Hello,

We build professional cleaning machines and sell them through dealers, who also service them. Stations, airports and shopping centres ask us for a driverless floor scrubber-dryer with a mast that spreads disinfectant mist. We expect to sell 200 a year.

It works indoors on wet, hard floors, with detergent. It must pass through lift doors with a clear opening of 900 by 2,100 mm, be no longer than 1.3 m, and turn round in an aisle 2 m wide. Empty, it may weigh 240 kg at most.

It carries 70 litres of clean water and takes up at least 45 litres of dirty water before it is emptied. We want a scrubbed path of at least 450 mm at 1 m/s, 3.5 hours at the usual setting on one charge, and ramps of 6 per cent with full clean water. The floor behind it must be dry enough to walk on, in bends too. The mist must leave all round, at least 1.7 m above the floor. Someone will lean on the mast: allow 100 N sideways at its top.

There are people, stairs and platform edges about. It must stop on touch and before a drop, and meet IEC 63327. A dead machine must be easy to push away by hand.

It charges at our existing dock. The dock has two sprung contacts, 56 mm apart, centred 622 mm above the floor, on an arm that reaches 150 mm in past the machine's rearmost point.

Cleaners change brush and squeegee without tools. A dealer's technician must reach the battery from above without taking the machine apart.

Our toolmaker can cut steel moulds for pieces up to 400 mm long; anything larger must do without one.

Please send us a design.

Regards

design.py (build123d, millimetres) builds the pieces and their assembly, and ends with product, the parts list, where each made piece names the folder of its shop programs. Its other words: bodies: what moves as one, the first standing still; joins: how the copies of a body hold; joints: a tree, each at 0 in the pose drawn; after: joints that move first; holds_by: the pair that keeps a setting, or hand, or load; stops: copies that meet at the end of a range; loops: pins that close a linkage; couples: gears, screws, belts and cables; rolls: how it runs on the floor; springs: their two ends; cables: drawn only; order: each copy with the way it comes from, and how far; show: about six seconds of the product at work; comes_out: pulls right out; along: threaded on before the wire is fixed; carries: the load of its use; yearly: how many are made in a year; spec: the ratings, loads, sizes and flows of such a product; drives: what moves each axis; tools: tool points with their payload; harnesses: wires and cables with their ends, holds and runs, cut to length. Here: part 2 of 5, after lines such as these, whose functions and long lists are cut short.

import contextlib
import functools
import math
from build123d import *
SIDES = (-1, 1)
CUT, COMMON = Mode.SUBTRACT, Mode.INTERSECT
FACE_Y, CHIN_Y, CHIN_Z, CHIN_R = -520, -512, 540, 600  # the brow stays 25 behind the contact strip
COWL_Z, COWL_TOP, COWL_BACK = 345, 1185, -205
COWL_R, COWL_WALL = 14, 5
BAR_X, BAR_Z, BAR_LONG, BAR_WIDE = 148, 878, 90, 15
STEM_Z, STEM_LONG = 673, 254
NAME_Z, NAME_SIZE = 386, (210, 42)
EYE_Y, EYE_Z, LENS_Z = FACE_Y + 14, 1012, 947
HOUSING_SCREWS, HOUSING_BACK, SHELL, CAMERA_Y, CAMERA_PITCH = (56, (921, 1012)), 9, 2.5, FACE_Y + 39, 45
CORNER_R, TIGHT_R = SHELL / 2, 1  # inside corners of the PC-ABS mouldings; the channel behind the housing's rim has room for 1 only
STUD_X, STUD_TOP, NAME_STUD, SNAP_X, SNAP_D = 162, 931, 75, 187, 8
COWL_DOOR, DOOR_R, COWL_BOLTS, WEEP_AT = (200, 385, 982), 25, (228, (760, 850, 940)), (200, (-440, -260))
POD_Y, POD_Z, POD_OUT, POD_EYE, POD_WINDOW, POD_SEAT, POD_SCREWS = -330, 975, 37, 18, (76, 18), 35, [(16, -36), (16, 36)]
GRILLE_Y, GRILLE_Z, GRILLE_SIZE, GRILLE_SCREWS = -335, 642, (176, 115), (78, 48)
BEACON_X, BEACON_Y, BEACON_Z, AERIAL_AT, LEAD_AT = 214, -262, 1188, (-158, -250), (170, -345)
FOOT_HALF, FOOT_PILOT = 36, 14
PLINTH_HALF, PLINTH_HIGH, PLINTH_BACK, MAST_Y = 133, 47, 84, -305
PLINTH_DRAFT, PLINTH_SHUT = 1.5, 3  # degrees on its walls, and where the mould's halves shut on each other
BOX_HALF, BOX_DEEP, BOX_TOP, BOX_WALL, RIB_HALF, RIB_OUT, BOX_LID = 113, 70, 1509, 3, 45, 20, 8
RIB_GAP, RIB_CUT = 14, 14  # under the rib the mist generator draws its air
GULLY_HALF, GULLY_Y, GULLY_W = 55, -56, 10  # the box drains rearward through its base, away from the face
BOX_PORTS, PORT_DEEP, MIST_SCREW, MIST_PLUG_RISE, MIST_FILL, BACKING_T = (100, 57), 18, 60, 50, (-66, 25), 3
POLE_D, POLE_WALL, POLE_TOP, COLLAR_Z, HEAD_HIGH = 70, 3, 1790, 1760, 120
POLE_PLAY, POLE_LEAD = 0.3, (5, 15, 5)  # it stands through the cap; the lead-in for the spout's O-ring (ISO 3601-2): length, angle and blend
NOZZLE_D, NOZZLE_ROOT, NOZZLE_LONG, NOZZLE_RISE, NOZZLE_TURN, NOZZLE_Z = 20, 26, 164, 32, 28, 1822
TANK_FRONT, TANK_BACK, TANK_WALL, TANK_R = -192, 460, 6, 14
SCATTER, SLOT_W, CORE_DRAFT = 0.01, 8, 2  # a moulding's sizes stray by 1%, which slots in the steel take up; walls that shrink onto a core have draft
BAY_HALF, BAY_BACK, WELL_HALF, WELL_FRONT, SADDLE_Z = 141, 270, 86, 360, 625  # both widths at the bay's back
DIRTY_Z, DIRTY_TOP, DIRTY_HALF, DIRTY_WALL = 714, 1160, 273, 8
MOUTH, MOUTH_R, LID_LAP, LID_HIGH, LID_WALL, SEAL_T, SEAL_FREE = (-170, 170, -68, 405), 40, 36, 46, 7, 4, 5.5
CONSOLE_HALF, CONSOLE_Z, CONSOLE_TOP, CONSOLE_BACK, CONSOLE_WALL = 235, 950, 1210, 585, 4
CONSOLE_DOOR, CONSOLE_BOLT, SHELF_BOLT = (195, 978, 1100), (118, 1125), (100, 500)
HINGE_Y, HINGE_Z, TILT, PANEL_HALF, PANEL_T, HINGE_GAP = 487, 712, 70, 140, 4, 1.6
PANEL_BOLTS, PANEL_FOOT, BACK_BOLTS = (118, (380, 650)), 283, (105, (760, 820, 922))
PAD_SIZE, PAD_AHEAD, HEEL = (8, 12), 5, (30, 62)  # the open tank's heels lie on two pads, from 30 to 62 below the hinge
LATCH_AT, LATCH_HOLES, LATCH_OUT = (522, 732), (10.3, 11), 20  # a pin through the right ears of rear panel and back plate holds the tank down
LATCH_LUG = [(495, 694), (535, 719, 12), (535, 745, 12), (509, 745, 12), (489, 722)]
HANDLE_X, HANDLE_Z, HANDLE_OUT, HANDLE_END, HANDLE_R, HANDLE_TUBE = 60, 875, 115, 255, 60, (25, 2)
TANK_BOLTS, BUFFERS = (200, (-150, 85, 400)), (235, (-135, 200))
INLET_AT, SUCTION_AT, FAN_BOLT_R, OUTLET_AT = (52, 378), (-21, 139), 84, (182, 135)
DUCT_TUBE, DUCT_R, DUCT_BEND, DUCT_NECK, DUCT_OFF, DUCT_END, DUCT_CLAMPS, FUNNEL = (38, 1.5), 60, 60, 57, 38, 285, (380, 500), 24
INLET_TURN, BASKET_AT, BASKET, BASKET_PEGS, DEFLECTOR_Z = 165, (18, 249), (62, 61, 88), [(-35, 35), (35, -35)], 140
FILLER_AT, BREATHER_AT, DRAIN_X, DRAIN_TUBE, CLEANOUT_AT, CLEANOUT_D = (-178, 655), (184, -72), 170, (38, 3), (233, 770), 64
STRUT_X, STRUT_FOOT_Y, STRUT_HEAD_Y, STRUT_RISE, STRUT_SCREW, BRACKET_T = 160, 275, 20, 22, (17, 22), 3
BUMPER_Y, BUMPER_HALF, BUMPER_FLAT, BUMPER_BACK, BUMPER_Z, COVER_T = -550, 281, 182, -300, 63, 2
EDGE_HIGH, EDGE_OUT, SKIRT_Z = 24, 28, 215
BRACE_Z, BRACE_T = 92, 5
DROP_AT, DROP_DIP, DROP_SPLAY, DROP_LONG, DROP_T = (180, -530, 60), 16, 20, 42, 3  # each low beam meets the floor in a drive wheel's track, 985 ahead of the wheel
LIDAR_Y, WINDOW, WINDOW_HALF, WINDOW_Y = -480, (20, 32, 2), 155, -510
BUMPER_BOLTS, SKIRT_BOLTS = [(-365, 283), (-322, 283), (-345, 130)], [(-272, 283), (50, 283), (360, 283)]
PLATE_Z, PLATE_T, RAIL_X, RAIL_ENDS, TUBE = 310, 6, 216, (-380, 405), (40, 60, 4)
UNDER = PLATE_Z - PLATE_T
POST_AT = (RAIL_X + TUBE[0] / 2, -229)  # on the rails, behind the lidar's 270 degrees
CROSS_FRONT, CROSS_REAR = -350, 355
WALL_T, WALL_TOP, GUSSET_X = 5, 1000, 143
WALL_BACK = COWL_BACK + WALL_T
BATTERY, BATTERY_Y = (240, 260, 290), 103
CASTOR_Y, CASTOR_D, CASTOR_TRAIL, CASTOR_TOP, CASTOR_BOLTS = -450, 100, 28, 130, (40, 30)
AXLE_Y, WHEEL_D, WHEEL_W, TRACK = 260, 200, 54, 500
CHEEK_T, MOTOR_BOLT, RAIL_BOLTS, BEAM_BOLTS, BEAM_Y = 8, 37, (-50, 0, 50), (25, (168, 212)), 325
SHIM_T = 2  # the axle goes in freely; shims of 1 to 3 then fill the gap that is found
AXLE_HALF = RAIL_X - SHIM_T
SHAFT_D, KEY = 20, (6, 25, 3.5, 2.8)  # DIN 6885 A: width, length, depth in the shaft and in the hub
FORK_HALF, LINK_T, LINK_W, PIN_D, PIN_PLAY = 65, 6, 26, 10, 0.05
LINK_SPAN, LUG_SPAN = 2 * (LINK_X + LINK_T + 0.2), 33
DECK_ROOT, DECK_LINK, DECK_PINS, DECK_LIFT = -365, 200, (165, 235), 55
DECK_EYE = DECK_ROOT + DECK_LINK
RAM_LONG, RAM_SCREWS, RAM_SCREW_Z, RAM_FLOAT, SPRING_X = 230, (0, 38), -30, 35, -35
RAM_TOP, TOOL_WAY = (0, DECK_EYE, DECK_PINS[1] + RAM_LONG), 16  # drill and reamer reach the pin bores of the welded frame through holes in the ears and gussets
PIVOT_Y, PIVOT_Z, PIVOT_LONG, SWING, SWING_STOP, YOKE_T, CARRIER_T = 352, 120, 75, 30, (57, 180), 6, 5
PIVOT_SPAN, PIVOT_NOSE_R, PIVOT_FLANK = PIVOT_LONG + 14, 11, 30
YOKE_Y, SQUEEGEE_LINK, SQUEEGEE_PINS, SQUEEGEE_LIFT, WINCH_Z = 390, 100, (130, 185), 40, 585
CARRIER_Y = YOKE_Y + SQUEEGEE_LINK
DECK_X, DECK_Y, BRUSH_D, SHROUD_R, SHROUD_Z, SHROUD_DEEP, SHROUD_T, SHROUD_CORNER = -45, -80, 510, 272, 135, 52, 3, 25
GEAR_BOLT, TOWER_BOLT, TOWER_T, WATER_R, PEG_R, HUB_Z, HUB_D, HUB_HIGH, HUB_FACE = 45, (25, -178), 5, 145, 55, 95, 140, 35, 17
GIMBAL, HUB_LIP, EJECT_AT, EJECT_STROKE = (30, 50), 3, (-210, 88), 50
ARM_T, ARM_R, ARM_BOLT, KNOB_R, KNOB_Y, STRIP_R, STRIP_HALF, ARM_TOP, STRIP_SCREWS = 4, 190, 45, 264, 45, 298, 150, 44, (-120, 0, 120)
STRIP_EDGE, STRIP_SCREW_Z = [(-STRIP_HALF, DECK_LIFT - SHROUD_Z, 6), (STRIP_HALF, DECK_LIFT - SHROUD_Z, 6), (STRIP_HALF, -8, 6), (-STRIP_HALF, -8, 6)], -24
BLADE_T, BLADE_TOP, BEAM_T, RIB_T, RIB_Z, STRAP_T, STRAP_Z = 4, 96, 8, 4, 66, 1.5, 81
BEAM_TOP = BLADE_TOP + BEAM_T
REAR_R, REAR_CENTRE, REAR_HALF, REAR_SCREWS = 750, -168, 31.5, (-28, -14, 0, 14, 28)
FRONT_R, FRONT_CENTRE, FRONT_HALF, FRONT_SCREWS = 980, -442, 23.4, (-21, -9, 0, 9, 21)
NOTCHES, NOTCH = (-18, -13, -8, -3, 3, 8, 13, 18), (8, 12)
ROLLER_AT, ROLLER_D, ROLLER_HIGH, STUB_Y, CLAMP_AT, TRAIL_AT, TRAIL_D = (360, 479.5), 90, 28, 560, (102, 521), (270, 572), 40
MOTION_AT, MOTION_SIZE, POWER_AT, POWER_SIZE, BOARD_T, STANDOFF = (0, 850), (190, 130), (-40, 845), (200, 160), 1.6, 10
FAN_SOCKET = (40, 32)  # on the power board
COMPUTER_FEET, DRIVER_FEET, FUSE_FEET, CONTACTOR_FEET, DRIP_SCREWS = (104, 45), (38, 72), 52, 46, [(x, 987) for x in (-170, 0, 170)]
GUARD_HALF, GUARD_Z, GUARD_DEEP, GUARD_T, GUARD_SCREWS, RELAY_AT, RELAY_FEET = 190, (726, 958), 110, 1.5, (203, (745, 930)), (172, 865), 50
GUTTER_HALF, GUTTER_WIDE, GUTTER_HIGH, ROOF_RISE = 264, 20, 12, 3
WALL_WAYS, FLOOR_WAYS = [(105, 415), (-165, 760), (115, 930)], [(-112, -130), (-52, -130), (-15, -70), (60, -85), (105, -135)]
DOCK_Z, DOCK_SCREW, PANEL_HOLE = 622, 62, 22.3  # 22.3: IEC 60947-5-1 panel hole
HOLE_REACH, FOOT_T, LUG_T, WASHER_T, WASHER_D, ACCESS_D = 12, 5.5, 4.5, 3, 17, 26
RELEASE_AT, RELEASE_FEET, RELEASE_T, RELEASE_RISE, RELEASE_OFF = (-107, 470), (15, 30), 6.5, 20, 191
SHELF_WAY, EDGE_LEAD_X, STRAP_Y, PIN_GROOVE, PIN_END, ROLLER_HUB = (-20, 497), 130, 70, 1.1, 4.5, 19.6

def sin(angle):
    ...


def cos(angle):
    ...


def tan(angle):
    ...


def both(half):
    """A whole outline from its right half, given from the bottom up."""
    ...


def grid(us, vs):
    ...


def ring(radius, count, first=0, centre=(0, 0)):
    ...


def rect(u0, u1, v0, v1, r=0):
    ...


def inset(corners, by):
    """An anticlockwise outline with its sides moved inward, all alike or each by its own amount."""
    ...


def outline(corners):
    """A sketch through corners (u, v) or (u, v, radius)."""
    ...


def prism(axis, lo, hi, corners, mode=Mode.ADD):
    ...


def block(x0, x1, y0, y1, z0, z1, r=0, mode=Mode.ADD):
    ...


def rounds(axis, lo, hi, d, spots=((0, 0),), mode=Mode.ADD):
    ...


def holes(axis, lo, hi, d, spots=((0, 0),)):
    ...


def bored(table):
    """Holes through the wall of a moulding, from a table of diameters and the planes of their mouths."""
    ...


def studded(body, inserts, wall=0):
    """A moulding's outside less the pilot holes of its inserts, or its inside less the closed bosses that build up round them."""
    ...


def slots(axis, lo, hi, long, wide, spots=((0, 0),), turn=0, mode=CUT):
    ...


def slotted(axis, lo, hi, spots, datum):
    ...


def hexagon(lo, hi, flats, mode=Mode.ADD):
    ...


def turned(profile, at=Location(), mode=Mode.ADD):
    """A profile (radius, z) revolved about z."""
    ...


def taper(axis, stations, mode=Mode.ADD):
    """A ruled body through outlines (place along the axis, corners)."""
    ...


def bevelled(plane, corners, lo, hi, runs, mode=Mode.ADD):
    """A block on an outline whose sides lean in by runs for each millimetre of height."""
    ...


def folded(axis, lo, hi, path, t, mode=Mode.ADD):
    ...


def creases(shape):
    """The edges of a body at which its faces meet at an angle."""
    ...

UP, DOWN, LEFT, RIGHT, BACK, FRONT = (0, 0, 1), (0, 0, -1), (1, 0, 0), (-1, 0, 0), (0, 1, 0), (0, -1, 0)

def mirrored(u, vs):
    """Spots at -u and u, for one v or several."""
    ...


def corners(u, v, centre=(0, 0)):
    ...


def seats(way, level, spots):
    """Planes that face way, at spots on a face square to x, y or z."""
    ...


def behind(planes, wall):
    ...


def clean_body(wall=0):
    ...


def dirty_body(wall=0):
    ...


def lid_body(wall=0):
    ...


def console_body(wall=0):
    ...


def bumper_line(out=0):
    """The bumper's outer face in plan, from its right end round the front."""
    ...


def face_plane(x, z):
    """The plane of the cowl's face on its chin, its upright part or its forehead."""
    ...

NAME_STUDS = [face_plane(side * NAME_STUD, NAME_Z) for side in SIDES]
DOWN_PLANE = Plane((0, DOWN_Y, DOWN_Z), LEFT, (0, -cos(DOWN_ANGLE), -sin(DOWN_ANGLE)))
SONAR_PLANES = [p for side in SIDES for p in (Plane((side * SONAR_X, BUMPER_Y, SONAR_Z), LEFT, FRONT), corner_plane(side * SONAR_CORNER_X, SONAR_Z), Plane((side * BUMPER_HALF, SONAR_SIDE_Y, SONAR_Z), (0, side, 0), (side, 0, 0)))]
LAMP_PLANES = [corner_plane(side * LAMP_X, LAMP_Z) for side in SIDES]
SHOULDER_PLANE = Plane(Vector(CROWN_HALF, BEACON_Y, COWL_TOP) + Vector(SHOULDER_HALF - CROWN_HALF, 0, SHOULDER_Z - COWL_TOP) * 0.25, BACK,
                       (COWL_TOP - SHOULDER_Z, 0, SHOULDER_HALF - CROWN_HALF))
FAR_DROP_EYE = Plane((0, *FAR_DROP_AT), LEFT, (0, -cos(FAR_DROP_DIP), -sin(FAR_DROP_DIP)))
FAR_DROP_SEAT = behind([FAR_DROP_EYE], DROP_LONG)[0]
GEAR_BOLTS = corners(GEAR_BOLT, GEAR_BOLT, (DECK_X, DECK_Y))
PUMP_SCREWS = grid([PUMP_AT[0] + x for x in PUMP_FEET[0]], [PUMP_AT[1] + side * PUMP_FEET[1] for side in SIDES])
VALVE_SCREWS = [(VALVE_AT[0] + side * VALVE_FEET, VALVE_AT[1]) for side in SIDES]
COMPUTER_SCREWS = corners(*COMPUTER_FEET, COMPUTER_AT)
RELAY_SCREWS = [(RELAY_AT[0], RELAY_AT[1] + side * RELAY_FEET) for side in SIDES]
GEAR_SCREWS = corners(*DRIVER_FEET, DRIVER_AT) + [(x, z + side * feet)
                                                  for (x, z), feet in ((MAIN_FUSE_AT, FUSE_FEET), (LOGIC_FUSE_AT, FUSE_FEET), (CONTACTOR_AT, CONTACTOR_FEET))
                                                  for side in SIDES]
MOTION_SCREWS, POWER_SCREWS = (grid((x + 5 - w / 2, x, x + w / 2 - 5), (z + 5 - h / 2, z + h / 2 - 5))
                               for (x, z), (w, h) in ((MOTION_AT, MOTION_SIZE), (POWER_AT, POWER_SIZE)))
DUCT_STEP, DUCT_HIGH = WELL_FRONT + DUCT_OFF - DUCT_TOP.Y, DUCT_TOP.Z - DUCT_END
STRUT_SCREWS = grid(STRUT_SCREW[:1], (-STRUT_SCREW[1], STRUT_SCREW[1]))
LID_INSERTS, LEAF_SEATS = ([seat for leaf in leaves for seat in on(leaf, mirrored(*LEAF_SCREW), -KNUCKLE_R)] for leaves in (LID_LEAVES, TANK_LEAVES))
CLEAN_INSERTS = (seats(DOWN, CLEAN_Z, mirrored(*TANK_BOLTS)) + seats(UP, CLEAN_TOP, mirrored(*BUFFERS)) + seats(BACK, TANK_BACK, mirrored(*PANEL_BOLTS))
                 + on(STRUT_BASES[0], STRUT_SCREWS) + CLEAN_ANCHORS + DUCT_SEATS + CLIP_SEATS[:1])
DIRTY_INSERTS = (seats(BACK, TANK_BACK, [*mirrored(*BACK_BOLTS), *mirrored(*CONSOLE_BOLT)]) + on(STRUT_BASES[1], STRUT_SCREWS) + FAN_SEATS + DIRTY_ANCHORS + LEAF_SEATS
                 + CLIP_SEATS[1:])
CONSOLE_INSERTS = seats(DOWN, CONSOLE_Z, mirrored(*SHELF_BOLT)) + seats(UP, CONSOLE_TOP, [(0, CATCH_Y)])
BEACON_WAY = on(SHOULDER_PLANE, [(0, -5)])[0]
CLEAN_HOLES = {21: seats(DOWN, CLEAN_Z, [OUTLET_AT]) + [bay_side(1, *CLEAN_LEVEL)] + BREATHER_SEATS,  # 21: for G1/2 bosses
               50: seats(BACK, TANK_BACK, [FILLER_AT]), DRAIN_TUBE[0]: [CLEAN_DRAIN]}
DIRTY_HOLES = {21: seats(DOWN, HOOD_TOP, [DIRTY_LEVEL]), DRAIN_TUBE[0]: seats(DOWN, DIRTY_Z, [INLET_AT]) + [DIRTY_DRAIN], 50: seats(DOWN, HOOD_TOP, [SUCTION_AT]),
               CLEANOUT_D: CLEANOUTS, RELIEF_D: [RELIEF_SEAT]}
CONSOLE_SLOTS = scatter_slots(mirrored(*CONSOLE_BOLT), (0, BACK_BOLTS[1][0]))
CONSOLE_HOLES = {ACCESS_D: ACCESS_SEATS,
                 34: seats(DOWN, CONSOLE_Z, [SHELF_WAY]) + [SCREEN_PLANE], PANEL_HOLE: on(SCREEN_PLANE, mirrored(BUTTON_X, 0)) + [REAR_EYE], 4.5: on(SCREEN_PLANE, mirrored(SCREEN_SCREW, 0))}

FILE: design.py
def make_far_drop_bracket():
    """It stands on the nameplate's studs, so that the shield comes off without it."""
    wall, seat = face_plane(0, NAME_Z).offset(-COWL_WALL - DROP_T), FAR_DROP_SEAT.offset(DROP_T).origin
    low, knee = (wall.origin + wall.y_dir * v for v in (-15, 45))
    root, tip = (seat + FAR_DROP_EYE.y_dir * v for v in (-24, 15))
    arm, reach = Plane(knee, LEFT, Vector(LEFT).cross(root - knee)), (root - knee).length
    with BuildPart() as part:
        folded("x", -NAME_STUD - 14, NAME_STUD + 14, [(p.Y, p.Z) for p in (low, knee, root, tip)], DROP_T)
        prism(arm, -80, 80, both([(100, -80), (100, 16), (22, reach - 16), (22, reach + 60)]), COMMON)
        for stud in NAME_STUDS:
            holes(stud, -COWL_WALL - DROP_T, -COWL_WALL, 6.6)
        holes(FAR_DROP_SEAT, 0, DROP_T, 3.4, mirrored(13, 0))
        holes(FAR_DROP_SEAT, 0, DROP_T, 14)
    return part.part


def make_camera_bracket():
    back, ear = CAMERA_Y + 2, FACE_Y + COWL_WALL + 2
    seat = DOWN_PLANE.offset(-25).origin
    with BuildPart() as part:
        folded("z", STUD_TOP - 13, STUD_TOP + 13, [(178, ear), (135, ear), (135, back), (-135, back), (-135, ear), (-178, ear)], 2)
        prism("y", CAMERA_Y, back, rect(-74, 74, 885, 1035, 6))
        folded("x", -44, 44, [(seat.Y - 9, seat.Z + 9), (back, seat.Z - (back - seat.Y)), (back, 900)], 2)
        prism("y", CAMERA_Y - 1, back + 1, rect(-32, 32, 892, 928, 5), CUT)
        holes("y", CAMERA_Y - 1, back + 1, 4.5, mirrored(*HOUSING_SCREWS))
        holes("y", CAMERA_Y - 1, back + 1, 3.4, mirrored(CAMERA_PITCH / 2, (EYE_Z, LENS_Z)))
        slots("y", CAMERA_Y - 1, back + 1, 24, 12, [(0, EYE_Z), (0, LENS_Z)])
        holes(DOWN_PLANE, -28, -24, 3.4, mirrored(CAMERA_PITCH / 2, 0))
        slots(DOWN_PLANE, -28, -24, 24, 12)
        holes("y", ear - 3, ear + 1, 5.5, mirrored(STUD_X, STUD_TOP))
    return part.part


def diffuser(long):
    with BuildPart() as part:
        block(-long / 2 - 5, long / 2 + 5, -11, 11, -11, 0, 3)
        slots("z", 0, 4.5, long, BAR_WIDE, mode=Mode.ADD)
        slots("z", -11, -5, long - 14, 14)
        holes("z", -11, -2, 2.3, light_outline(long)[1])
    return part.part


def make_short_diffuser():
    return diffuser(BAR_LONG)


def make_long_diffuser():
    return diffuser(STEM_LONG)


def bare_board(size, spots):
    with BuildPart() as part:
        block(-size[0] / 2, size[0] / 2, -size[1] / 2, size[1] / 2, 0, BOARD_T)
        holes("z", 0, BOARD_T, 3.2, spots)
    return part.part


def board_holes(size):
    return grid((5 - size[0] / 2, 0, size[0] / 2 - 5), (5 - size[1] / 2, size[1] / 2 - 5))


def light_outline(long):
    return (long + 8, 20), mirrored(long / 2 - 2, 0)


def make_short_light_board():
    return bare_board(*light_outline(BAR_LONG))


def make_long_light_board():
    return bare_board(*light_outline(STEM_LONG))


def make_motion_board():
    return bare_board(MOTION_SIZE, board_holes(MOTION_SIZE))


def make_power_board():
    with BuildPart() as part:
        add(bare_board(POWER_SIZE, board_holes(POWER_SIZE)))
        holes("z", 0, BOARD_T, 1.8, [(FAN_SOCKET[0] - 3.5, FAN_SOCKET[1] + 5.6)])  # the Mega-Fit socket's polarising peg
    return part.part


def make_nameplate():
    with BuildPart() as part:
        block(-NAME_SIZE[0] / 2, NAME_SIZE[0] / 2, -NAME_SIZE[1] / 2, NAME_SIZE[1] / 2, 0, 2, 3)
    return part.part


def make_grille():
    with BuildPart() as part:
        block(-GRILLE_SIZE[0] / 2, GRILLE_SIZE[0] / 2, -GRILLE_SIZE[1] / 2, GRILLE_SIZE[1] / 2, 0, 2, 8)
        slots("z", 0, 2, 44, 5, grid((-52, 0, 52), range(-30, 31, 10)))
        holes("z", 0, 2, 5.5, corners(*GRILLE_SCREWS))
    return part.part


def pod_body(wall=0):
    """Its x points forward and its z out of the cowl."""
    runs = [0.55, 0.03, 0.15, 0.6]
    with BuildPart() as part:
        bevelled(Plane.XY, inset(rect(-70, 65, -82, 76), [wall * math.hypot(1, run) for run in runs]), 0, POD_OUT - wall, runs)
        fillet(part.edges().filter_by_position(Axis.Z, 1, 99), 8 - wall)
        for spot in POD_SCREWS:  # wells
            turned([(0, 2 + SHELL - wall), (6.1 + wall, 2 + SHELL - wall, CORNER_R), (7 + wall, POD_OUT), (0, POD_OUT)], Pos(*spot), CUT)
        fillet([e for e in creases(part.part) if e.center().Z > POD_OUT / 2], CORNER_R + SHELL - wall)
    return part.part


def make_side_pod():
    with BuildPart() as part:
        add(pod_body())
        add(pod_body(SHELL), mode=CUT)
        holes("z", 0, 6, 5.5, POD_SCREWS)
        slots("x", 55, 70, *POD_WINDOW, [(0, POD_EYE)])
    return part.part


def make_pod_bracket():
    with BuildPart() as part:
        folded("y", -44, 44, [(6, 0), (POD_SEAT, 0), (POD_SEAT, POD_EYE + 13)], 2)
        holes("z", 0, 2, 5.5, POD_SCREWS)
        slots("x", 25, 40, 24, 14, [(0, POD_EYE)])
        holes("x", 25, 40, 3.4, mirrored(CAMERA_PITCH / 2, POD_EYE))
    return part.part


def make_beacon_foot():
    low, high = ((p.X, p.Z) for p in (SHOULDER_PLANE.from_local_coords((0, v, 0)) for v in (-21, 33)))
    with BuildPart() as part:
        prism("y", BEACON_Y - FOOT_HALF, BEACON_Y + FOOT_HALF, [low, (BEACON_X + 38, low[1]), (BEACON_X + 38, BEACON_Z), (high[0], BEACON_Z), high])
        holes("z", 1120, BEACON_Z, 10, [(BEACON_X, BEACON_Y)])
        holes(SHOULDER_PLANE, -1, FOOT_PILOT, 3.3, mirrored(24, 0))
        holes(BEACON_WAY, -1, 19, 20)
    return part.part


# ======== Mast
def box_line():
    return both([(RIB_HALF, -BOX_DEEP - RIB_OUT, 14), (RIB_HALF, -BOX_DEEP, 6), (BOX_HALF, -BOX_DEEP, 22), (BOX_HALF, BOX_DEEP, 22)])


PLINTH_PLAN = rect(-PLINTH_HALF, PLINTH_HALF, 2 - BOX_DEEP - RIB_OUT, PLINTH_BACK, 28)
GULLY_MOUTH = both([(GULLY_W + 1, 0), (GULLY_W, BOX_LID)])


def plinth_body(wall=0):
    high = PLINTH_HIGH - wall
    with BuildPart() as part:
        if wall:  # the front wall leans more inside, since the mould shuts on that face in the rib's window
            foot = inset(PLINTH_PLAN, wall)
            crown = inset(foot, high * tan(PLINTH_DRAFT))
            shift = high * (tan(PLINTH_SHUT) - tan(PLINTH_DRAFT)) / 2
            taper("z", [(z, [(x, y + by * (y < 0), r) for x, y, r in plan]) for z, plan, by in ((0, foot, -shift), (high, crown, shift))])
        else:
            extrude(outline(PLINTH_PLAN), high, taper=PLINTH_DRAFT)
        fillet(part.edges().group_by(Axis.Z)[-1], 5 - wall)
    return part.part


def make_plinth():
    with BuildPart() as part:
        add(plinth_body())
        add(plinth_body(SHELL), mode=CUT)
        prism("z", 0, PLINTH_HIGH, inset(box_line(), -0.15), CUT)
        prism("y", -120, -BOX_DEEP + 1, both([(RIB_HALF + 0.3, 0), (RIB_HALF + 1.3, PLINTH_HIGH)]), CUT)
        prism("y", BOX_DEEP + 1, PLINTH_BACK + 1, GULLY_MOUTH, CUT)
    return part.part


def make_mast_box():
    high = BOX_TOP - COWL_TOP - BOX_LID
    with BuildPart() as part:
        prism("z", 0, high, box_line())
        prism("z", 0, high, inset(box_line(), BOX_WALL), CUT)
        rounds("z", 0, high, 15, corners(*BOX_PORTS))  # screw ports
        fillet(ShapeList(creases(part.part)).filter_by(Axis.Z), 1.5)
        holes("z", 0, high, 5, corners(*BOX_PORTS))
        for start in (0, high - PORT_DEEP):
            holes("z", start, start + PORT_DEEP, 6, corners(*BOX_PORTS))
        holes("x", BOX_HALF - BOX_WALL, BOX_HALF, 17, [(0, MIST_PLUG_RISE)])
        block(-BOX_HALF, BOX_HALF, -BOX_DEEP - RIB_OUT, RIB_CUT - BOX_DEEP - RIB_OUT, 0, RIB_GAP, mode=CUT)
    return part.part


def make_mast_base():
    with BuildPart() as part:
        prism("z", 0, BOX_LID, box_line())
        holes("z", 0, BOX_LID, 6.6, [*corners(*BOX_PORTS), *mirrored(MIST_SCREW, 0)])
        slots("z", 0, BOX_LID, 2 * GULLY_HALF, GULLY_W, [(0, GULLY_Y)])
        block(-GULLY_W / 2, GULLY_W / 2, GULLY_Y, BOX_DEEP + 1, 0, BOX_LID, mode=CUT)
    return part.part


def make_mast_backing():
    """It leads the mast's load into the corners of the cowl."""
    with BuildPart() as part:
        block(-138, 138, -85, 83, 0, BACKING_T, 15)
        holes("z", 0, BACKING_T, 6.6, [*corners(*BOX_PORTS), *mirrored(MIST_SCREW, 0)])
    return part.part


def make_mast_cap():
    with BuildPart() as part:
        prism("z", 0, BOX_LID, box_line())
        holes("z", 0, BOX_LID, 6.6, corners(*BOX_PORTS))
        holes("z", 0, BOX_LID, POLE_D + POLE_PLAY)
        holes("z", 0, BOX_LID, 40, [MIST_FILL])
    return part.part


def pipe(d, wall, long):
    with BuildPart() as part:
        rounds("z", 0, long, d)
        holes("z", 0, long, d - 2 * wall)
    return part.part


PIPES = {"pole": (POLE_D, POLE_WALL, POLE_TOP - BOX_TOP), "nozzle": (NOZZLE_D, 1.5, NOZZLE_LONG), "post": (20, 6, COWL_Z - PLATE_Z), "hose_stub": (38, 1.5, 40),
         "inlet_pipe": (38, 3, 390), "suction_pipe": (50, 3, 122), "drain_stub": (*DRAIN_TUBE, HOLE_REACH + 30), "rail_sleeve": (14, 2.5, TUBE[0])}


def make_pole():
    (d, wall, long), (lead, angle, blend) = PIPES["pole"], POLE_LEAD
    bore = d / 2 - wall
    with BuildPart() as part:
        turned([(bore + lead * tan(angle), 0), (d / 2, 0), (d / 2, long), (bore, long), (bore, lead, blend)])
    return part.part


def make_nozzle():
    return pipe(*PIPES["nozzle"])


def make_rail_sleeve():
    return pipe(*PIPES["rail_sleeve"])


def make_post():
    return pipe(*PIPES["post"])


def make_hose_stub():
    return pipe(*PIPES["hose_stub"])


def make_inlet_pipe():
    return pipe(*PIPES["inlet_pipe"])


def make_suction_pipe():
    return pipe(*PIPES["suction_pipe"])


def make_drain_stub():
    return pipe(*PIPES["drain_stub"])


NOZZLE_WAYS = [Vector(x, y, sin(NOZZLE_RISE)) for x, y in ring(cos(NOZZLE_RISE), 4, -NOZZLE_TURN)]
HEAD_OUTSIDE = [(37, 0), (38, 1), (38, 84), (27, 104), (27, HEAD_HIGH - 3), (24, HEAD_HIGH)]
HEAD_INSIDE = [(POLE_D / 2 + 1.1, 0), (POLE_D / 2 + 0.1, 1), (POLE_D / 2 + 0.1, POLE_TOP - COLLAR_Z), (20, POLE_TOP - COLLAR_Z), (20, 100)]


def make_mist_head():
    with BuildPart() as part:
        turned([*HEAD_OUTSIDE, (0, HEAD_HIGH), (0, HEAD_INSIDE[-1][1]), *HEAD_INSIDE[::-1]])
        for way in NOZZLE_WAYS:
            holes(Plane((0, 0, NOZZLE_Z - COLLAR_Z), z_dir=way), 10, 70, NOZZLE_D + 0.1)
    return part.part


# ======== Tanks and console
def make_clean_tank():
    with BuildPart() as part:
        add(studded(clean_body, CLEAN_INSERTS))
        add(studded(clean_body, CLEAN_INSERTS, TANK_WALL), mode=CUT)
        bored(CLEAN_HOLES)
    return part.part


def make_dirty_tank():
    with BuildPart() as part:
        add(studded(dirty_body, DIRTY_INSERTS))
        add(studded(dirty_body, DIRTY_INSERTS, DIRTY_WALL), mode=CUT)
        prism("z", DIRTY_TOP - DIRTY_WALL - 1, DIRTY_TOP + 1, rect(*MOUTH, MOUTH_R), CUT)
        bored(DIRTY_HOLES)
    return part.part


def make_lid():
    with BuildPart() as part:
        add(studded(lid_body, LID_INSERTS))
        add(studded(lid_body, LID_INSERTS, LID_WALL), mode=CUT)
        holes("z", -1, LID_WALL + 1, 6, [(MOUTH[1] + 45, 0)])  # vent of the double wall, outside the seal
    return part.part


def make_basket():
    """It stands on two pegs on the tank's shelf, ahead of the inlet, and lifts straight out."""
    x, y, high = BASKET
    with BuildPart() as part:
        folded("y", 3 - y, y - 3, [(-x, high), (-x, 0), (x, 0), (x, high)], 1)
        folded("x", 3 - x, x - 3, [(-y, high), (-y, 0), (y, 0), (y, high)], 1)
        for axis in "xy":
            slots(axis, -70, 70, 66, 4, grid(range(-48, 49, 12), [41]), 90)
        holes("z", 0, 1, PEG[0] + 2, BASKET_PEGS)
    return part.part


def make_deflector():
    """The jet from the inlet strikes it and falls into the basket. Two fingers lift both by the slot."""
    (x, y, _), low = BASKET, BASKET[2] - 14
    with BuildPart() as part:
        folded("y", 2 - y, y, [(x + 1, low), (x + 1, DEFLECTOR_Z), (-x - 1, DEFLECTOR_Z), (-x - 1, low)], 1)
        folded("x", 2 - x, x - 2, [(0, DEFLECTOR_Z), (-y - 1, DEFLECTOR_Z), (-y - 1, low)], 1)
        slots("z", low, DEFLECTOR_Z, 56, 24, [(-24, 30)])
    return part.part


PEG = (16, 20)


def make_basket_peg():
    return stack((PEG[0], 0, PEG[1]))


def make_exhaust_duct():
    """From the silencer over the clean tank's saddle and down its rear well, to below the chassis."""
    with BuildPart() as part:
        with BuildLine():
            FilletPolyline((0, 0, 0), (0, 0, -DUCT_NECK), (0, DUCT_STEP, -DUCT_NECK - DUCT_STEP / tan(DUCT_BEND)), (0, DUCT_STEP, -DUCT_HIGH), radius=DUCT_R)
        with BuildSketch():
            Circle(DUCT_TUBE[0] / 2)
            Circle(DUCT_TUBE[0] / 2 - DUCT_TUBE[1], mode=CUT)
        sweep()
    return part.part


def make_strut_bracket():
    with BuildPart() as part:
        folded("y", -32, 32, [(0, STRUT_RISE + 10), (0, 0), (STRUT_SCREW[0] + 9, 0)], BRACKET_T)
        prism("x", -1, 30, both([(32, 0), (32, 14), (10, STRUT_RISE + 10, 6)]), COMMON)
        holes("z", 0, BRACKET_T, 6.6, STRUT_SCREWS)
        holes("x", 0, BRACKET_T, 6.5, [(0, STRUT_RISE)])
    return part.part


def make_stop_pad():
    with BuildPart() as part:
        prism("x", -PAD_SIZE[0] / 2, PAD_SIZE[0] / 2, rect(-PAD_SIZE[1], 0, -HEEL[1] - 2, -HEEL[0] - 4, 1))
    return part.part


def make_console():
    half, low, high = CONSOLE_DOOR
    with BuildPart() as part:
        add(studded(console_body, CONSOLE_INSERTS))
        add(studded(console_body, CONSOLE_INSERTS, CONSOLE_WALL), mode=CUT)
        prism("y", TANK_BACK - 1, TANK_BACK + 6, rect(-half, half, low, high, DOOR_R), CUT)
        bored(CONSOLE_HOLES)
        for spot, long, turn in CONSOLE_SLOTS:
            slots("y", TANK_BACK - 1, TANK_BACK + 6, long, SLOT_W, [spot], turn)
    return part.part


def make_rear_panel():
    wall = ("y", TANK_BACK - 1, TANK_BACK + PANEL_T)
    with BuildPart() as part:
        folded("z", 265, 740, [(-PANEL_HALF, 510), (-PANEL_HALF, TANK_BACK), (PANEL_HALF, TANK_BACK), (PANEL_HALF, 510)], PANEL_T)
        prism("x", -150, 150, [(450, 265), (485, 265, 5), (HINGE_Y + 17, 600, 50), (HINGE_Y + 17, HINGE_Z + 17, 16), (HINGE_Y - 17, HINGE_Z + 17, 16),
                               (HINGE_Y - 17, HINGE_Z - 12), (450, HINGE_Z - 12)], COMMON)
        prism("x", -PANEL_HALF, PANEL_T - PANEL_HALF, LATCH_LUG)
        prism(*wall, rect(-82, 82, 200, 520, 25), CUT)
        prism(*wall, rect(-95, 95, 640, 750, 15), CUT)  # the harnesses that cross the hinge hang clear of this edge
        slotted(*wall, mirrored(PANEL_BOLTS[0], (PANEL_FOOT, *PANEL_BOLTS[1])), (0, PANEL_BOLTS[1][1]))  # the level top pair keeps the hinge at the tank's top
        holes(*wall, 6.6, [(-x, WINCH_Z + RAM_SCREW_Z) for x in RAM_SCREWS])
        holes(*wall, 4, mirrored(DOCK_SCREW, DOCK_Z))
        holes(*wall, 5, corners(*RELEASE_FEET, RELEASE_AT))
        slots(*wall, 44, 20, [(0, DOCK_Z)])
        holes("x", -150, 150, 12, [(HINGE_Y, HINGE_Z)])
        holes("x", -150, 0, LATCH_HOLES[0], [LATCH_AT])
    return part.part


def make_back_plate():
    half = PANEL_HALF - PANEL_T - HINGE_GAP
    heel = [(HINGE_Y - ahead * cos(TILT) + drop * sin(TILT), HINGE_Z - ahead * sin(TILT) - drop * cos(TILT), r)
            for ahead, drop, r in ((PAD_AHEAD, HEEL[0], 0), (PAD_AHEAD, HEEL[1], 3), (-12, HEEL[1], 20))]
    with BuildPart() as part:
        folded("z", 660, 935, [(-half, 560), (-half, TANK_BACK), (half, TANK_BACK), (half, 560)], PANEL_T)
        prism("x", -150, 150, [(450, HINGE_Z + 14), (HINGE_Y - 14, HINGE_Z + 14, 3.5), (HINGE_Y - 14, HINGE_Z - 12, 10), *heel, (490, 935, 5), (450, 935)], COMMON)
        folded("x", -120, 120, [(530, CONSOLE_Z), (TANK_BACK, CONSOLE_Z), (TANK_BACK, 900)], PANEL_T)
        slotted("y", TANK_BACK - 1, TANK_BACK + PANEL_T, mirrored(*BACK_BOLTS), (0, BACK_BOLTS[1][0]))
        slotted("z", CONSOLE_Z - PANEL_T, CONSOLE_Z + 1, mirrored(*SHELF_BOLT), (0, TANK_BACK))
        holes("z", CONSOLE_Z - PANEL_T, CONSOLE_Z + 1, 38, [SHELF_WAY])
        holes("x", -150, 150, 8, [(HINGE_Y, HINGE_Z)])
        holes("x", -150, 0, LATCH_HOLES[1], [LATCH_AT])
    return part.part


def make_handle_flange():
    with BuildPart() as part:
        rounds("z", 0, 6, 64)
        holes("z", 0, 6, HANDLE_TUBE[0] + 0.4)
    return part.part


def make_handle():
    with BuildPart() as part:
        with BuildLine():
            FilletPolyline((0, 0, 0), (0, 0, HANDLE_OUT), (HANDLE_END - HANDLE_X, 0, HANDLE_OUT), radius=HANDLE_R)
        with BuildSketch():
            Circle(HANDLE_TUBE[0] / 2)
            Circle(HANDLE_TUBE[0] / 2 - HANDLE_TUBE[1], mode=CUT)
        sweep()
    return part.part


# ======== Bumper and skirts
def make_bumper():
    with BuildPart() as part:
        folded("z", BUMPER_Z, PLATE_Z, bumper_line(), COVER_T)
        for plane in SONAR_PLANES:
            slots(plane, -3, 1, 46, 21)
        for plane in LAMP_PLANES:
            holes(plane, -3, 1, PANEL_HOLE)
        holes("x", -300, 300, 6.6, BUMPER_BOLTS)
        holes("y", BUMPER_Y - 1, BUMPER_Y + 3, 16, [(EDGE_LEAD_X, BUMPER_Z + EDGE_HIGH / 2)])
    return part.part

def make_bumper_brace():
    """It lies flat behind the contact strip, clear of the castor, and leads a knock into the bumper's bolted sides."""
    front, corner, _ = bumper_line(-COVER_T)[3:]
    with BuildPart() as part:
        prism("z", BRACE_Z, BRACE_Z + BRACE_T, both([(*front, 6), (*corner, 6), (corner[0], -330), (corner[0] - 20, -330, 5), (corner[0] - 36, -440, 30), (190, -480, 30),
                                                    (110, -480, 30), (45, BUMPER_Y + 35, 60)]))
    return part.part


DROP_EYE = Plane((0, 0, DROP_AT[2]), LEFT, (0, -cos(DROP_DIP), -sin(DROP_DIP)))
DROP_SEAT = behind([DROP_EYE], DROP_LONG)[0]


def make_drop_bracket():
    low, seat = DROP_SEAT.origin - DROP_EYE.y_dir * 14, DROP_SEAT.origin
    knee = seat.Y - (BRACE_Z - DROP_T - seat.Z) * tan(DROP_DIP)
    with BuildPart() as part:
        folded("x", -20, 20, [(knee - 24, BRACE_Z - DROP_T), (knee, BRACE_Z - DROP_T), (low.Y, low.Z)], DROP_T)
        holes(DROP_SEAT, 0, DROP_T, 3.4, mirrored(13, 0))
        holes(DROP_SEAT, 0, DROP_T, 14)
    return part.part


def make_left_skirt():
    with BuildPart() as part:
        folded("z", SKIRT_Z, PLATE_Z - 1, [(BUMPER_HALF, BUMPER_BACK + 2), (BUMPER_HALF, 396), (217, TANK_BACK), (PANEL_HALF + 4, TANK_BACK)], COVER_T)
        holes("x", 270, 290, 6.6, SKIRT_BOLTS)
    return part.part


def make_right_skirt():
    with BuildPart() as part:
        add(make_left_skirt())
        mirror(about=Plane.YZ, mode=Mode.REPLACE)
    return part.part


def make_lidar_window():
    foot, high, wall = WINDOW
    with BuildPart() as part:
        prism("x", -WINDOW_HALF, WINDOW_HALF, [(0, 0), (foot, 0), (foot, wall), (wall, wall), (wall, high), (0, high)])
        holes("z", 0, 2, 4.5, mirrored(WINDOW_HALF - 25, 12))
    return part.part


# ======== Frame
def make_chassis_plate():
    half, plate = BUMPER_HALF - COVER_T, ("z", UNDER - 1, PLATE_Z + 1)
    with BuildPart() as part:
        prism("z", UNDER, PLATE_Z, both([(180, BUMPER_Y + 4), (half - 16, -461), (half - 16, 400), (218, TANK_BACK - 16)]))
        for y0, y1, z in ((-385, -250, 110), (20, 80, 268), (335, 385, 268)):  # ears for bumper and skirts
            folded("y", y0, y1, [(half, z), (half, PLATE_Z), (-half, PLATE_Z), (-half, z)], PLATE_T)
        prism(*plate, rect(-WELL_HALF, WELL_HALF, 376, 500, 10), CUT)  # for the suction hose and the exhaust duct
        prism("x", -300, 300, [(-325, 100), (-240, 100), (-240, 268), (-300, 268, 8)], CUT)
        for side in SIDES:
            folded("x", side * 98, side * 138, [(TANK_BACK, 268), (TANK_BACK, PLATE_Z), (430, PLATE_Z)], PLATE_T)
        holes("x", -300, 300, 6, BUMPER_BOLTS + SKIRT_BOLTS)
        holes("y", TANK_BACK - PLATE_T, TANK_BACK + 1, 6, mirrored(PANEL_BOLTS[0], PANEL_FOOT))
        holes("x", -300, 300, TOOL_WAY, grid([DECK_ROOT], DECK_PINS))
        slotted(*plate, mirrored(*TANK_BOLTS), (0, TANK_BACK))
        slotted(*plate, mirrored(*POST_AT), (0, COWL_BACK))
        holes(*plate, 54, [(0, LIDAR_Y), OUTLET_AT])
        slots(*plate, 84, 46, [(0, DECK_EYE + 14)], 90)  # the deck's actuator swings forward in it as the deck sinks
        holes(*plate, 40, FLOOR_WAYS)
        holes(*plate, 4.5, corners(26, 26, (0, LIDAR_Y))[1::2])
        holes(*plate, 4, mirrored(WINDOW_HALF - 25, WINDOW_Y - 12))
        holes(*plate, 5, PUMP_SCREWS + VALVE_SCREWS)
    return part.part


def box_tube(long):
    wide, high, wall = TUBE
    with BuildPart() as part:
        block(-wide / 2, wide / 2, -high / 2, high / 2, 0, long, 2 * wall)
        block(wall - wide / 2, wide / 2 - wall, wall - high / 2, high / 2 - wall, 0, long, wall, CUT)
    return part.part


def make_rail():
    with BuildPart() as part:
        add(box_tube(RAIL_ENDS[1] - RAIL_ENDS[0]))
        holes("x", -30, 30, PIPES["rail_sleeve"][0], [(0, AXLE_Y + y - RAIL_ENDS[0]) for y in RAIL_BOLTS])
        holes("y", -31, 0, 12, [(0, POST_AT[1] - RAIL_ENDS[0])])  # the post's screw follows the cowl's insert
        holes("y", 0, 31, WASHER_D + 2, [(0, POST_AT[1] - RAIL_ENDS[0])])  # lets screw, washer and key in
    return part.part


def make_cross_member():
    with BuildPart() as part:
        add(box_tube(2 * RAIL_X))
        holes("y", 20, 40, 5, [(0, 40)])  # vent
    return part.part


def channel(z, top):
    return [(-FORK_HALF, top), (-FORK_HALF, z), (FORK_HALF, z), (FORK_HALF, top)]


def make_castor_cheek():
    notch_y, notch_z = CROSS_FRONT - TUBE[1] / 2, UNDER - TUBE[0]
    with BuildPart() as part:
        prism("x", -2.5, 2.5, [(-495, CASTOR_TOP), (-400, CASTOR_TOP), (-400, 147), (DECK_ROOT + 18, 147, 12), (DECK_ROOT + 18, notch_z), (notch_y, notch_z),
                               (notch_y, UNDER), (-440, UNDER), (-440, 240, 20), (-495, 165, 10)])
        holes("x", -3, 3, PIN_D, grid([DECK_ROOT], DECK_PINS))
    return part.part


def make_castor_seat():
    with BuildPart() as part:
        block(5 - FORK_HALF, FORK_HALF - 5, -45, 45, 0, 5)
        holes("z", 0, 5, 9, corners(*CASTOR_BOLTS))
    return part.part


def make_bulkhead():
    wall = ("y", COWL_BACK, WALL_BACK)
    with BuildPart() as part:
        prism(*wall, both([(262, PLATE_Z), (250, WALL_TOP, 12)]))
        slotted(*wall, mirrored(*COWL_BOLTS), (0, COWL_Z))
        holes(*wall, 40, WALL_WAYS)
        holes(*wall, 3, MOTION_SCREWS + POWER_SCREWS)
        holes(*wall, 4, COMPUTER_SCREWS + RELAY_SCREWS + GEAR_SCREWS + DRIP_SCREWS + mirrored(*GUARD_SCREWS))
    return part.part


def make_gusset():
    with BuildPart() as part:
        prism("x", -WALL_T / 2, WALL_T / 2, [(8, 0), (130, 0), (130, 12), (14, 290), (0, 290), (0, 8)])
        holes("x", -WALL_T, WALL_T, TOOL_WAY, [(DECK_EYE - WALL_BACK, RAM_TOP[2] - PLATE_Z)])
    return part.part


def make_lug():
    with BuildPart() as part:
        prism("x", -2.5, 2.5, [(WALL_BACK - DECK_EYE, -12), (13, -12, 11), (13, 13, 12), (WALL_BACK - DECK_EYE, 34)])
        holes("x", -3, 3, PIN_D)
    return part.part


def make_battery_tray():
    x, y = BATTERY[0] / 2 + 4, BATTERY[1] / 2 + 4
    with BuildPart() as part:
        folded("y", 6 - y, y - 6, [(-x, 70), (-x, 0), (x, 0), (x, 70)], COVER_T)
        folded("x", 6 - x, x - 6, [(-y, 30), (-y, 0), (y, 0), (y, 30)], COVER_T)
        slots("x", -x, x, 32, 5, [(STRAP_Y, 50)])
        holes("z", 0, COVER_T, 14, corners(80, 90))  # plug welds
    return part.part


def make_drip_hood():
    """Its roof falls forward into a gutter under the slot between cowl and tank, which empties past both edges of the frame."""
    floor, lip = GUARD_Z[1], WALL_BACK + GUTTER_WIDE
    top = floor + GUTTER_HIGH
    with BuildPart() as part:
        folded("x", -GUTTER_HALF, GUTTER_HALF, [(WALL_BACK, WALL_TOP - 1), (WALL_BACK, floor), (lip, floor), (lip, top), (WALL_BACK + GUARD_DEEP + 6, top + ROOF_RISE)], GUARD_T)
        for side in SIDES:
            block(side * (GUARD_HALF + 3), side * 300, lip - GUARD_T - 1, 0, top - GUARD_T - 0.5, WALL_TOP, mode=CUT)
        holes("y", WALL_BACK - 1, WALL_BACK + 3, 4.5, DRIP_SCREWS)
    return part.part


def make_power_cover():
    """Under the drip hood it shuts in the power board, contactor and fuses; cables and warm air pass below and above."""
    foot, back, half = WALL_BACK + GUARD_T, WALL_BACK + GUARD_DEEP, GUARD_HALF + GUARD_T
    with BuildPart() as part:
        folded("z", GUARD_Z[0], GUARD_Z[1] + 8, both([(GUARD_SCREWS[0] + 9, foot), (half, foot), (half, back)]), GUARD_T)
        block(-300, 300, WALL_BACK - 1, WALL_BACK + GUTTER_WIDE + 4, GUARD_Z[1] - 2, WALL_TOP, mode=CUT)  # under the gutter
        prism("y", back - GUARD_T, back, rect(-110, 144, 608, GUARD_Z[0] + 10, 8))
        holes("y", WALL_BACK, foot, 4.5, mirrored(*GUARD_SCREWS))
    return part.part


# ======== Axle and linkages
def make_axle_cheek():
    """Its x runs along the robot and its y up, from the axle."""
    rail = UNDER - TUBE[1] / 2 - WHEEL_D / 2
    with BuildPart() as part:
        prism("z", 0, CHEEK_T, both([(52, -52, 14), (65, 45, 30), (65, rail + 22, 6)]))
        holes("z", 0, CHEEK_T, 60.3)
        holes("z", 0, CHEEK_T, 9, [*corners(MOTOR_BOLT, MOTOR_BOLT), *grid(RAIL_BOLTS, [rail])])
        holes("z", 0, CHEEK_T, 8, [(BEAM_BOLTS[0], z - WHEEL_D / 2) for z in BEAM_BOLTS[1]])
    return part.part


def make_axle_shim():
    """It slides up round the three bolts."""
    with BuildPart() as part:
        prism("x", -SHIM_T / 2, SHIM_T / 2, rect(-65, 65, -22, 22, 4))
        slots("x", -SHIM_T, SHIM_T, 49, 9, grid(RAIL_BOLTS, [20]), 90)
    return part.part


def make_axle_beam():
    half = AXLE_HALF - CHEEK_T
    with BuildPart() as part:
        folded("z", 150, 230, [(half, 268), (half, BEAM_Y), (-half, BEAM_Y), (-half, 268)], 5)
        holes("x", -half, half, 9, grid([AXLE_Y + BEAM_BOLTS[0]], BEAM_BOLTS[1]))
        holes("y", BEAM_Y - 6, BEAM_Y + 1, 6.6, mirrored(*SWING_STOP))
    return part.part


def make_pivot_bracket():
    """Its noses are round about the pin, so that the yoke clears them at any swing."""
    low, high = PIVOT_Z - 6.4, PIVOT_Z + PIVOT_LONG + 6.4
    tip = PIVOT_Y + PIVOT_NOSE_R / sin(PIVOT_FLANK)
    shoulder = tip - 20 / tan(PIVOT_FLANK)
    with BuildPart() as part:
        folded("x", -20, 20, [(370, high), (BEAM_Y, high), (BEAM_Y, low), (370, low)], 5)
        prism("z", 100, 220, [(20, 320), (20, shoulder), (0, tip, PIVOT_NOSE_R), (-20, shoulder), (-20, 320)], COMMON)
        holes("z", 100, 220, PIN_D, [(0, PIVOT_Y)])
    return part.part


def make_pivot_boss():
    with BuildPart() as part:
        turned([(6, 0), (11.5, 0), (12, 0.5), (12, PIVOT_LONG - 0.5), (11.5, PIVOT_LONG), (6, PIVOT_LONG)])
    return part.part


def make_yoke():
    with BuildPart() as part:
        folded("z", 112, 203, channel(PIVOT_Y + 12, 410), YOKE_T)
        prism("x", -70, 70, [(350, 112), (YOKE_Y + 16, 112, 12), (YOKE_Y + 16, 203, 12), (350, 203)], COMMON)
        holes("x", -70, 70, PIN_D, grid([YOKE_Y], SQUEEGEE_PINS))
    return part.part


def make_carrier():
    x, y = CLAMP_AT
    with BuildPart() as part:
        folded("y", 460, 510, channel(BEAM_TOP, 210), CARRIER_T)
        prism("x", -70, 70, [(466, 90), (496, 90), (496, 117), (CARRIER_Y + 15, 122), (CARRIER_Y + 15, 200, 14), (CARRIER_Y - 15, 200, 14), (466, 118)], COMMON)
        block(-52, 52, 480, y, BEAM_TOP, BEAM_TOP + CARRIER_T)
        block(-x - 18, x + 18, y - 14, y + 15, BEAM_TOP, BEAM_TOP + CARRIER_T, 5)
        slots("z", 90, 110, 49, 9, mirrored(x, y + 20), 90)  # open to the rear: the squeegee slides off
        holes("x", -70, 70, PIN_D, grid([CARRIER_Y], SQUEEGEE_PINS))
    return part.part


def link(long):
    with BuildPart() as part:
        slots("x", -LINK_T / 2, LINK_T / 2, long + LINK_W, LINK_W, [(long / 2, 0)], mode=Mode.ADD)
        holes("x", -LINK_T, LINK_T, 12, [(0, 0), (long, 0)])  # H7 for the bushes
    return part.part


def make_deck_link():
    return link(DECK_LINK)


def make_squeegee_link():
    return link(SQUEEGEE_LINK)


def pin(span):
    """A pin with a groove for a DIN 6799 clip at each end of its span."""
    r, z = (PIN_D - PIN_PLAY) / 2, span / 2
    end = [(r, z), (4, z), (4, z + PIN_GROOVE), (r, z + PIN_GROOVE), (r, z + PIN_END - 0.8), (r - 0.8, z + PIN_END), (0, z + PIN_END)]
    with BuildPart() as part:
        turned([*[(u, -v) for u, v in reversed(end)], *end])
    return part.part


def make_link_shaft():
    return pin(LINK_SPAN)


def make_pivot_pin():
    return pin(PIVOT_SPAN)


def make_actuator_pin():
    return pin(LUG_SPAN)


SPRING_WAY = Vector(0, DECK_LINK, DECK_PINS[1] - DECK_PINS[0])
SPRING, SPRING_FREE = (22, 3, round(SPRING_WAY.length - PIN_D, 1)), 137


def make_deck_spring():
    return pipe(*SPRING)


# ======== Brush deck
def make_shroud():
    """Drawn as it is spun, open end up: its y points forward on the robot."""
    inner = SHROUD_R - SHROUD_T
    with BuildPart() as part:
        turned([(30, -SHROUD_T), (SHROUD_R, -SHROUD_T, SHROUD_CORNER + SHROUD_T), (SHROUD_R, SHROUD_DEEP), (inner, SHROUD_DEEP), (inner, 0, SHROUD_CORNER), (30, 0)])
        holes("z", -4, 1, 9, [(x - DECK_X, DECK_Y - y) for x, y in GEAR_BOLTS + mirrored(*TOWER_BOLT)])
        holes("z", -4, 1, 6.6, corners(ARM_R, ARM_BOLT))
        holes("z", -4, 1, 14, [(WATER_R, 0)])
        holes("z", -4, 1, PANEL_HOLE, [(EJECT_AT[0], -EJECT_AT[1])])
    return part.part


def make_deck_tower():
    base = ("z", SHROUD_Z, SHROUD_Z + TOWER_T)
    with BuildPart() as part:
        folded("y", -200, DECK_EYE + 16, channel(SHROUD_Z, 260), TOWER_T)
        prism("x", -70, 70, [(-200, 120), (DECK_EYE + 16, 120), (DECK_EYE + 16, DECK_PINS[1] + 16, 15), (DECK_EYE - 14, DECK_PINS[1] + 16, 15), (-200, 160)], COMMON)
        prism(*base, [(-52, -160), (52, -160), (52, -143), (DECK_X + WATER_R + 22, DECK_Y, 14), (25, -18, 10), (-108, -18, 10), (-108, -143, 10), (-52, -143)])
        holes(*base, 60.3, [(DECK_X, DECK_Y)])
        holes(*base, 9, GEAR_BOLTS + mirrored(*TOWER_BOLT))
        holes(*base, 12, [(DECK_X + WATER_R, DECK_Y)])
        holes("x", -70, 70, PIN_D, grid([DECK_EYE], DECK_PINS))
    return part.part


MAGNETS, PEG_HOLES, PEG_HOLE, PEG_SINK = ring(PEG_R, 6, 30), ring(PEG_R, 6), 14, 18
HUB_UNDER = [(33, 0), (40, 7), (40, HUB_FACE), (HUB_D / 2 - 1, HUB_FACE), (HUB_D / 2, HUB_FACE + 1)]
HUB_OVER = [(HUB_D / 2, HUB_FACE + 7), (HUB_D / 2 - 1, HUB_FACE + 8), (32, HUB_FACE + 8), (32, HUB_HIGH - 3), (31, HUB_HIGH - 2)]
HUB_BORE = [(GIMBAL[1] / 2 + 1, HUB_HIGH - 2), (GIMBAL[1] / 2, HUB_HIGH - 3), (GIMBAL[1] / 2, HUB_LIP), (GIMBAL[0] / 2 + 0.6, HUB_LIP), (GIMBAL[0] / 2 + 0.6, 0)]


def make_brush_hub():
    """It rocks 2 degrees on its rubber bush, until its lip meets the bush's sleeve. The brush's pegs find a hole in every gap between the magnets."""
    with BuildPart() as part:
        turned([*HUB_UNDER, *HUB_OVER, *HUB_BORE])
        with Locations(*seats(DOWN, HUB_FACE, PEG_HOLES)):
            CounterSinkHole(PEG_HOLE / 2, PEG_SINK / 2, counter_sink_angle=90)
        holes("z", 0, HUB_HIGH, 4, MAGNETS)
    return part.part


KNOBS = grid([KNOB_R], (-KNOB_Y, KNOB_Y))


def make_strip_arm():
    with BuildPart() as part:
        folded("y", -65, 65, [(ARM_R - 14, 0), (ARM_R + 28, 0), (ARM_R + 28, ARM_TOP - ARM_T), (KNOB_R + 18, ARM_TOP - ARM_T)], ARM_T)
        holes("z", -1, 5, 6.6, grid([ARM_R], (-ARM_BOLT, ARM_BOLT)))
        holes("z", 30, 50, 10.5, KNOBS)
    return part.part


def make_strip_holder():
    with BuildPart() as part:
        folded("y", -STRIP_HALF, STRIP_HALF, [(KNOB_R - 18, ARM_TOP), (STRIP_R - ARM_T, ARM_TOP), (STRIP_R - ARM_T, -42)], ARM_T)
        prism("x", 200, 320, both([(STRIP_HALF, -42, 4), (STRIP_HALF, -5, 6), (65, 20, 10), (65, 60)]), COMMON)
        holes("z", 30, 50, 9, KNOBS)
        holes("x", 280, 320, 4, grid(STRIP_SCREWS, [STRIP_SCREW_Z]))
    return part.part


def make_side_strip():
    with BuildPart() as part:
        prism("x", STRIP_R, STRIP_R + BLADE_T, STRIP_EDGE)
        holes("x", 280, 320, 5, grid(STRIP_SCREWS, [STRIP_SCREW_Z]))
    return part.part


def make_strip_strap():
    with BuildPart() as part:
        prism("x", STRIP_R + BLADE_T, STRIP_R + BLADE_T + STRAP_T, rect(-STRIP_HALF, STRIP_HALF, -36, -12, 4))
        holes("x", 280, 320, 5, grid(STRIP_SCREWS, [STRIP_SCREW_Z]))
    return part.part


# ======== Squeegee
def make_squeegee_plate():
    sheet = ("z", BLADE_TOP, BEAM_TOP)
    with BuildPart() as part:
        rounds(*sheet, 2 * (REAR_R + 5), [(0, REAR_CENTRE)])
        holes(*sheet, 2 * (FRONT_R - 5), [(0, FRONT_CENTRE)])
        block(-392, 392, 400, 600, BLADE_TOP, BEAM_TOP, mode=COMMON)
        prism(*sheet, both([(CLAMP_AT[0] + 18, 496, 10), (CLAMP_AT[0] + 50, 545)]))
        slots(*sheet, 80, 30, mirrored(TRAIL_AT[0], TRAIL_AT[1] - 25), 90, Mode.ADD)
        holes(*sheet, 34, [(0, STUB_Y)])
        holes(*sheet, 8, [*mirrored(*ROLLER_AT), *mirrored(*CLAMP_AT)])
        holes(*sheet, 8.5, mirrored(*TRAIL_AT))
    return part.part


# inner radius, thickness, half angle, lower and upper edge, the screws' angles and their holes
BOWS = {"rear_rib": (REAR_R - RIB_T, RIB_T, REAR_HALF, RIB_Z, BLADE_TOP, REAR_SCREWS, 4),
        "rear_blade": (REAR_R, BLADE_T, REAR_HALF, SQUEEGEE_LIFT, BLADE_TOP, REAR_SCREWS, 5),
        "rear_strap": (REAR_R + BLADE_T, STRAP_T, REAR_HALF - 2, STRAP_Z - 11, STRAP_Z + 11, REAR_SCREWS, 5),
        "front_rib": (FRONT_R, RIB_T, FRONT_HALF, RIB_Z, BLADE_TOP, FRONT_SCREWS, 4),
        "front_blade": (FRONT_R - BLADE_T, BLADE_T, FRONT_HALF, SQUEEGEE_LIFT, BLADE_TOP, FRONT_SCREWS, 5),
        "front_strap": (FRONT_R - BLADE_T - STRAP_T, STRAP_T, FRONT_HALF - 1.8, STRAP_Z - 11, STRAP_Z + 11, FRONT_SCREWS, 5)}


def spoke(angle, z, radius=0, centre=0):
    return Plane((radius * sin(angle), centre + radius * cos(angle), z), (-cos(angle), sin(angle), 0), (sin(angle), cos(angle), 0))


def bow(radius, t, half, low, high, screws, d, notches=()):
    with BuildPart() as part:
        with BuildSketch(Plane.YZ.rotated((0, 0, -half))):
            with Locations((radius + t / 2, (low + high) / 2)):
                Rectangle(t, high - low)
        revolve(axis=Axis.Z, revolution_arc=2 * half)
        for angle in screws:
            holes(spoke(angle, STRAP_Z, radius), -1, t + 1, d)
        for angle in notches:
            prism(spoke(angle, low, radius), -1, t + 1, rect(-NOTCH[0] / 2, NOTCH[0] / 2, -1, NOTCH[1]), CUT)
    return part.part


def make_rear_rib():
    return bow(*BOWS["rear_rib"])


def make_rear_blade():
    return bow(*BOWS["rear_blade"])


def make_rear_strap():
    return bow(*BOWS["rear_strap"])


def make_front_rib():
    return bow(*BOWS["front_rib"])


def make_front_blade():
    return bow(*BOWS["front_blade"], NOTCHES)


def make_front_strap():
    return bow(*BOWS["front_strap"])


def make_end_roller():
    r = ROLLER_D / 2
    with BuildPart() as part:
        turned([(5.1, 0), (r - 3, 0), (r, 3), (r, ROLLER_HIGH - 3), (r - 3, ROLLER_HIGH), (r - 10, ROLLER_HIGH), (r - 12, ROLLER_HIGH - 2), (r - 12, ROLLER_HUB),
                (5.1, ROLLER_HUB)])
    return part.part


# ======== Standard parts
def make_cap_screw(d, long):  # ISO 4762
    with BuildPart() as part:
        rounds("z", -long, 0, d)
        rounds("z", 0, d, {3: 5.5, 4: 7, 5: 8.5, 6: 10, 8: 13}[d])
        hexagon(0.45 * d, d, {3: 2.5, 4: 3, 5: 4, 6: 5, 8: 6}[d], CUT)
    return part.part


def make_button_screw(d, long):  # ISO 7380
    r = {4: 3.8, 5: 4.75, 6: 5.25}[d]
    with BuildPart() as part:
        turned([(0, -long), (d / 2, -long), (d / 2, 0), (r, 0), (r, 0.08 * d), (0.9 * r, 0.22 * d), (0.46 * r, 0.55 * d), (0, 0.55 * d)])
        hexagon(0.2 * d, d, 0.6 * d, CUT)
    return part.part


def make_hex_bolt(long):  # ISO 4017 M8
    with BuildPart() as part:
        rounds("z", -long, 0, 8)
        hexagon(0, 5.3, 13)
    return part.part


def make_tapping_screw(d, long):
    with BuildPart() as part:
        turned([(0, -long), (0.1 * d, -long), (d / 2, 0.8 * d - long), (d / 2, 0), (0.95 * d, 0), (0.95 * d, 0.48 * d), (0.62 * d, 0.83 * d), (0, 0.83 * d)])
        hexagon(0.4 * d, d, 0.6 * d, CUT)
    return part.part


def make_nut(d, flats, high, collar=0):
    with BuildPart() as part:
        hexagon(0, high, flats)
        if collar:
            rounds("z", high, high + collar, flats - 1.5)
        holes("z", 0, high + collar, d)
    return part.part


def make_flange_nut():  # DIN 6923 M5
    with BuildPart() as part:
        rounds("z", 0, 1, 11.8)
        hexagon(1, 5, 8)
        holes("z", 0, 5, 5)
    return part.part


def make_shoulder_screw(long):  # ISO 7379, 10 x M8
    with BuildPart() as part:
        turned([(0, -13), (4, -13), (4, 0), (4.98, 0), (4.98, long), (8, long), (8, long + 7), (0, long + 7)])
        hexagon(long + 2.8, long + 7, 5, CUT)
    return part.part


def make_clip():  # DIN 6799 8
    with BuildPart() as part:
        rounds("z", 0, 1, 16)
        holes("z", 0, 1, 8)
        block(0, 9, -3.4, 3.4, 0, 1, mode=CUT)
    return part.part


def make_key():
    with BuildPart() as part:
        slots("x", 0, KEY[0], KEY[1], KEY[0], turn=90, mode=Mode.ADD)
    return part.part
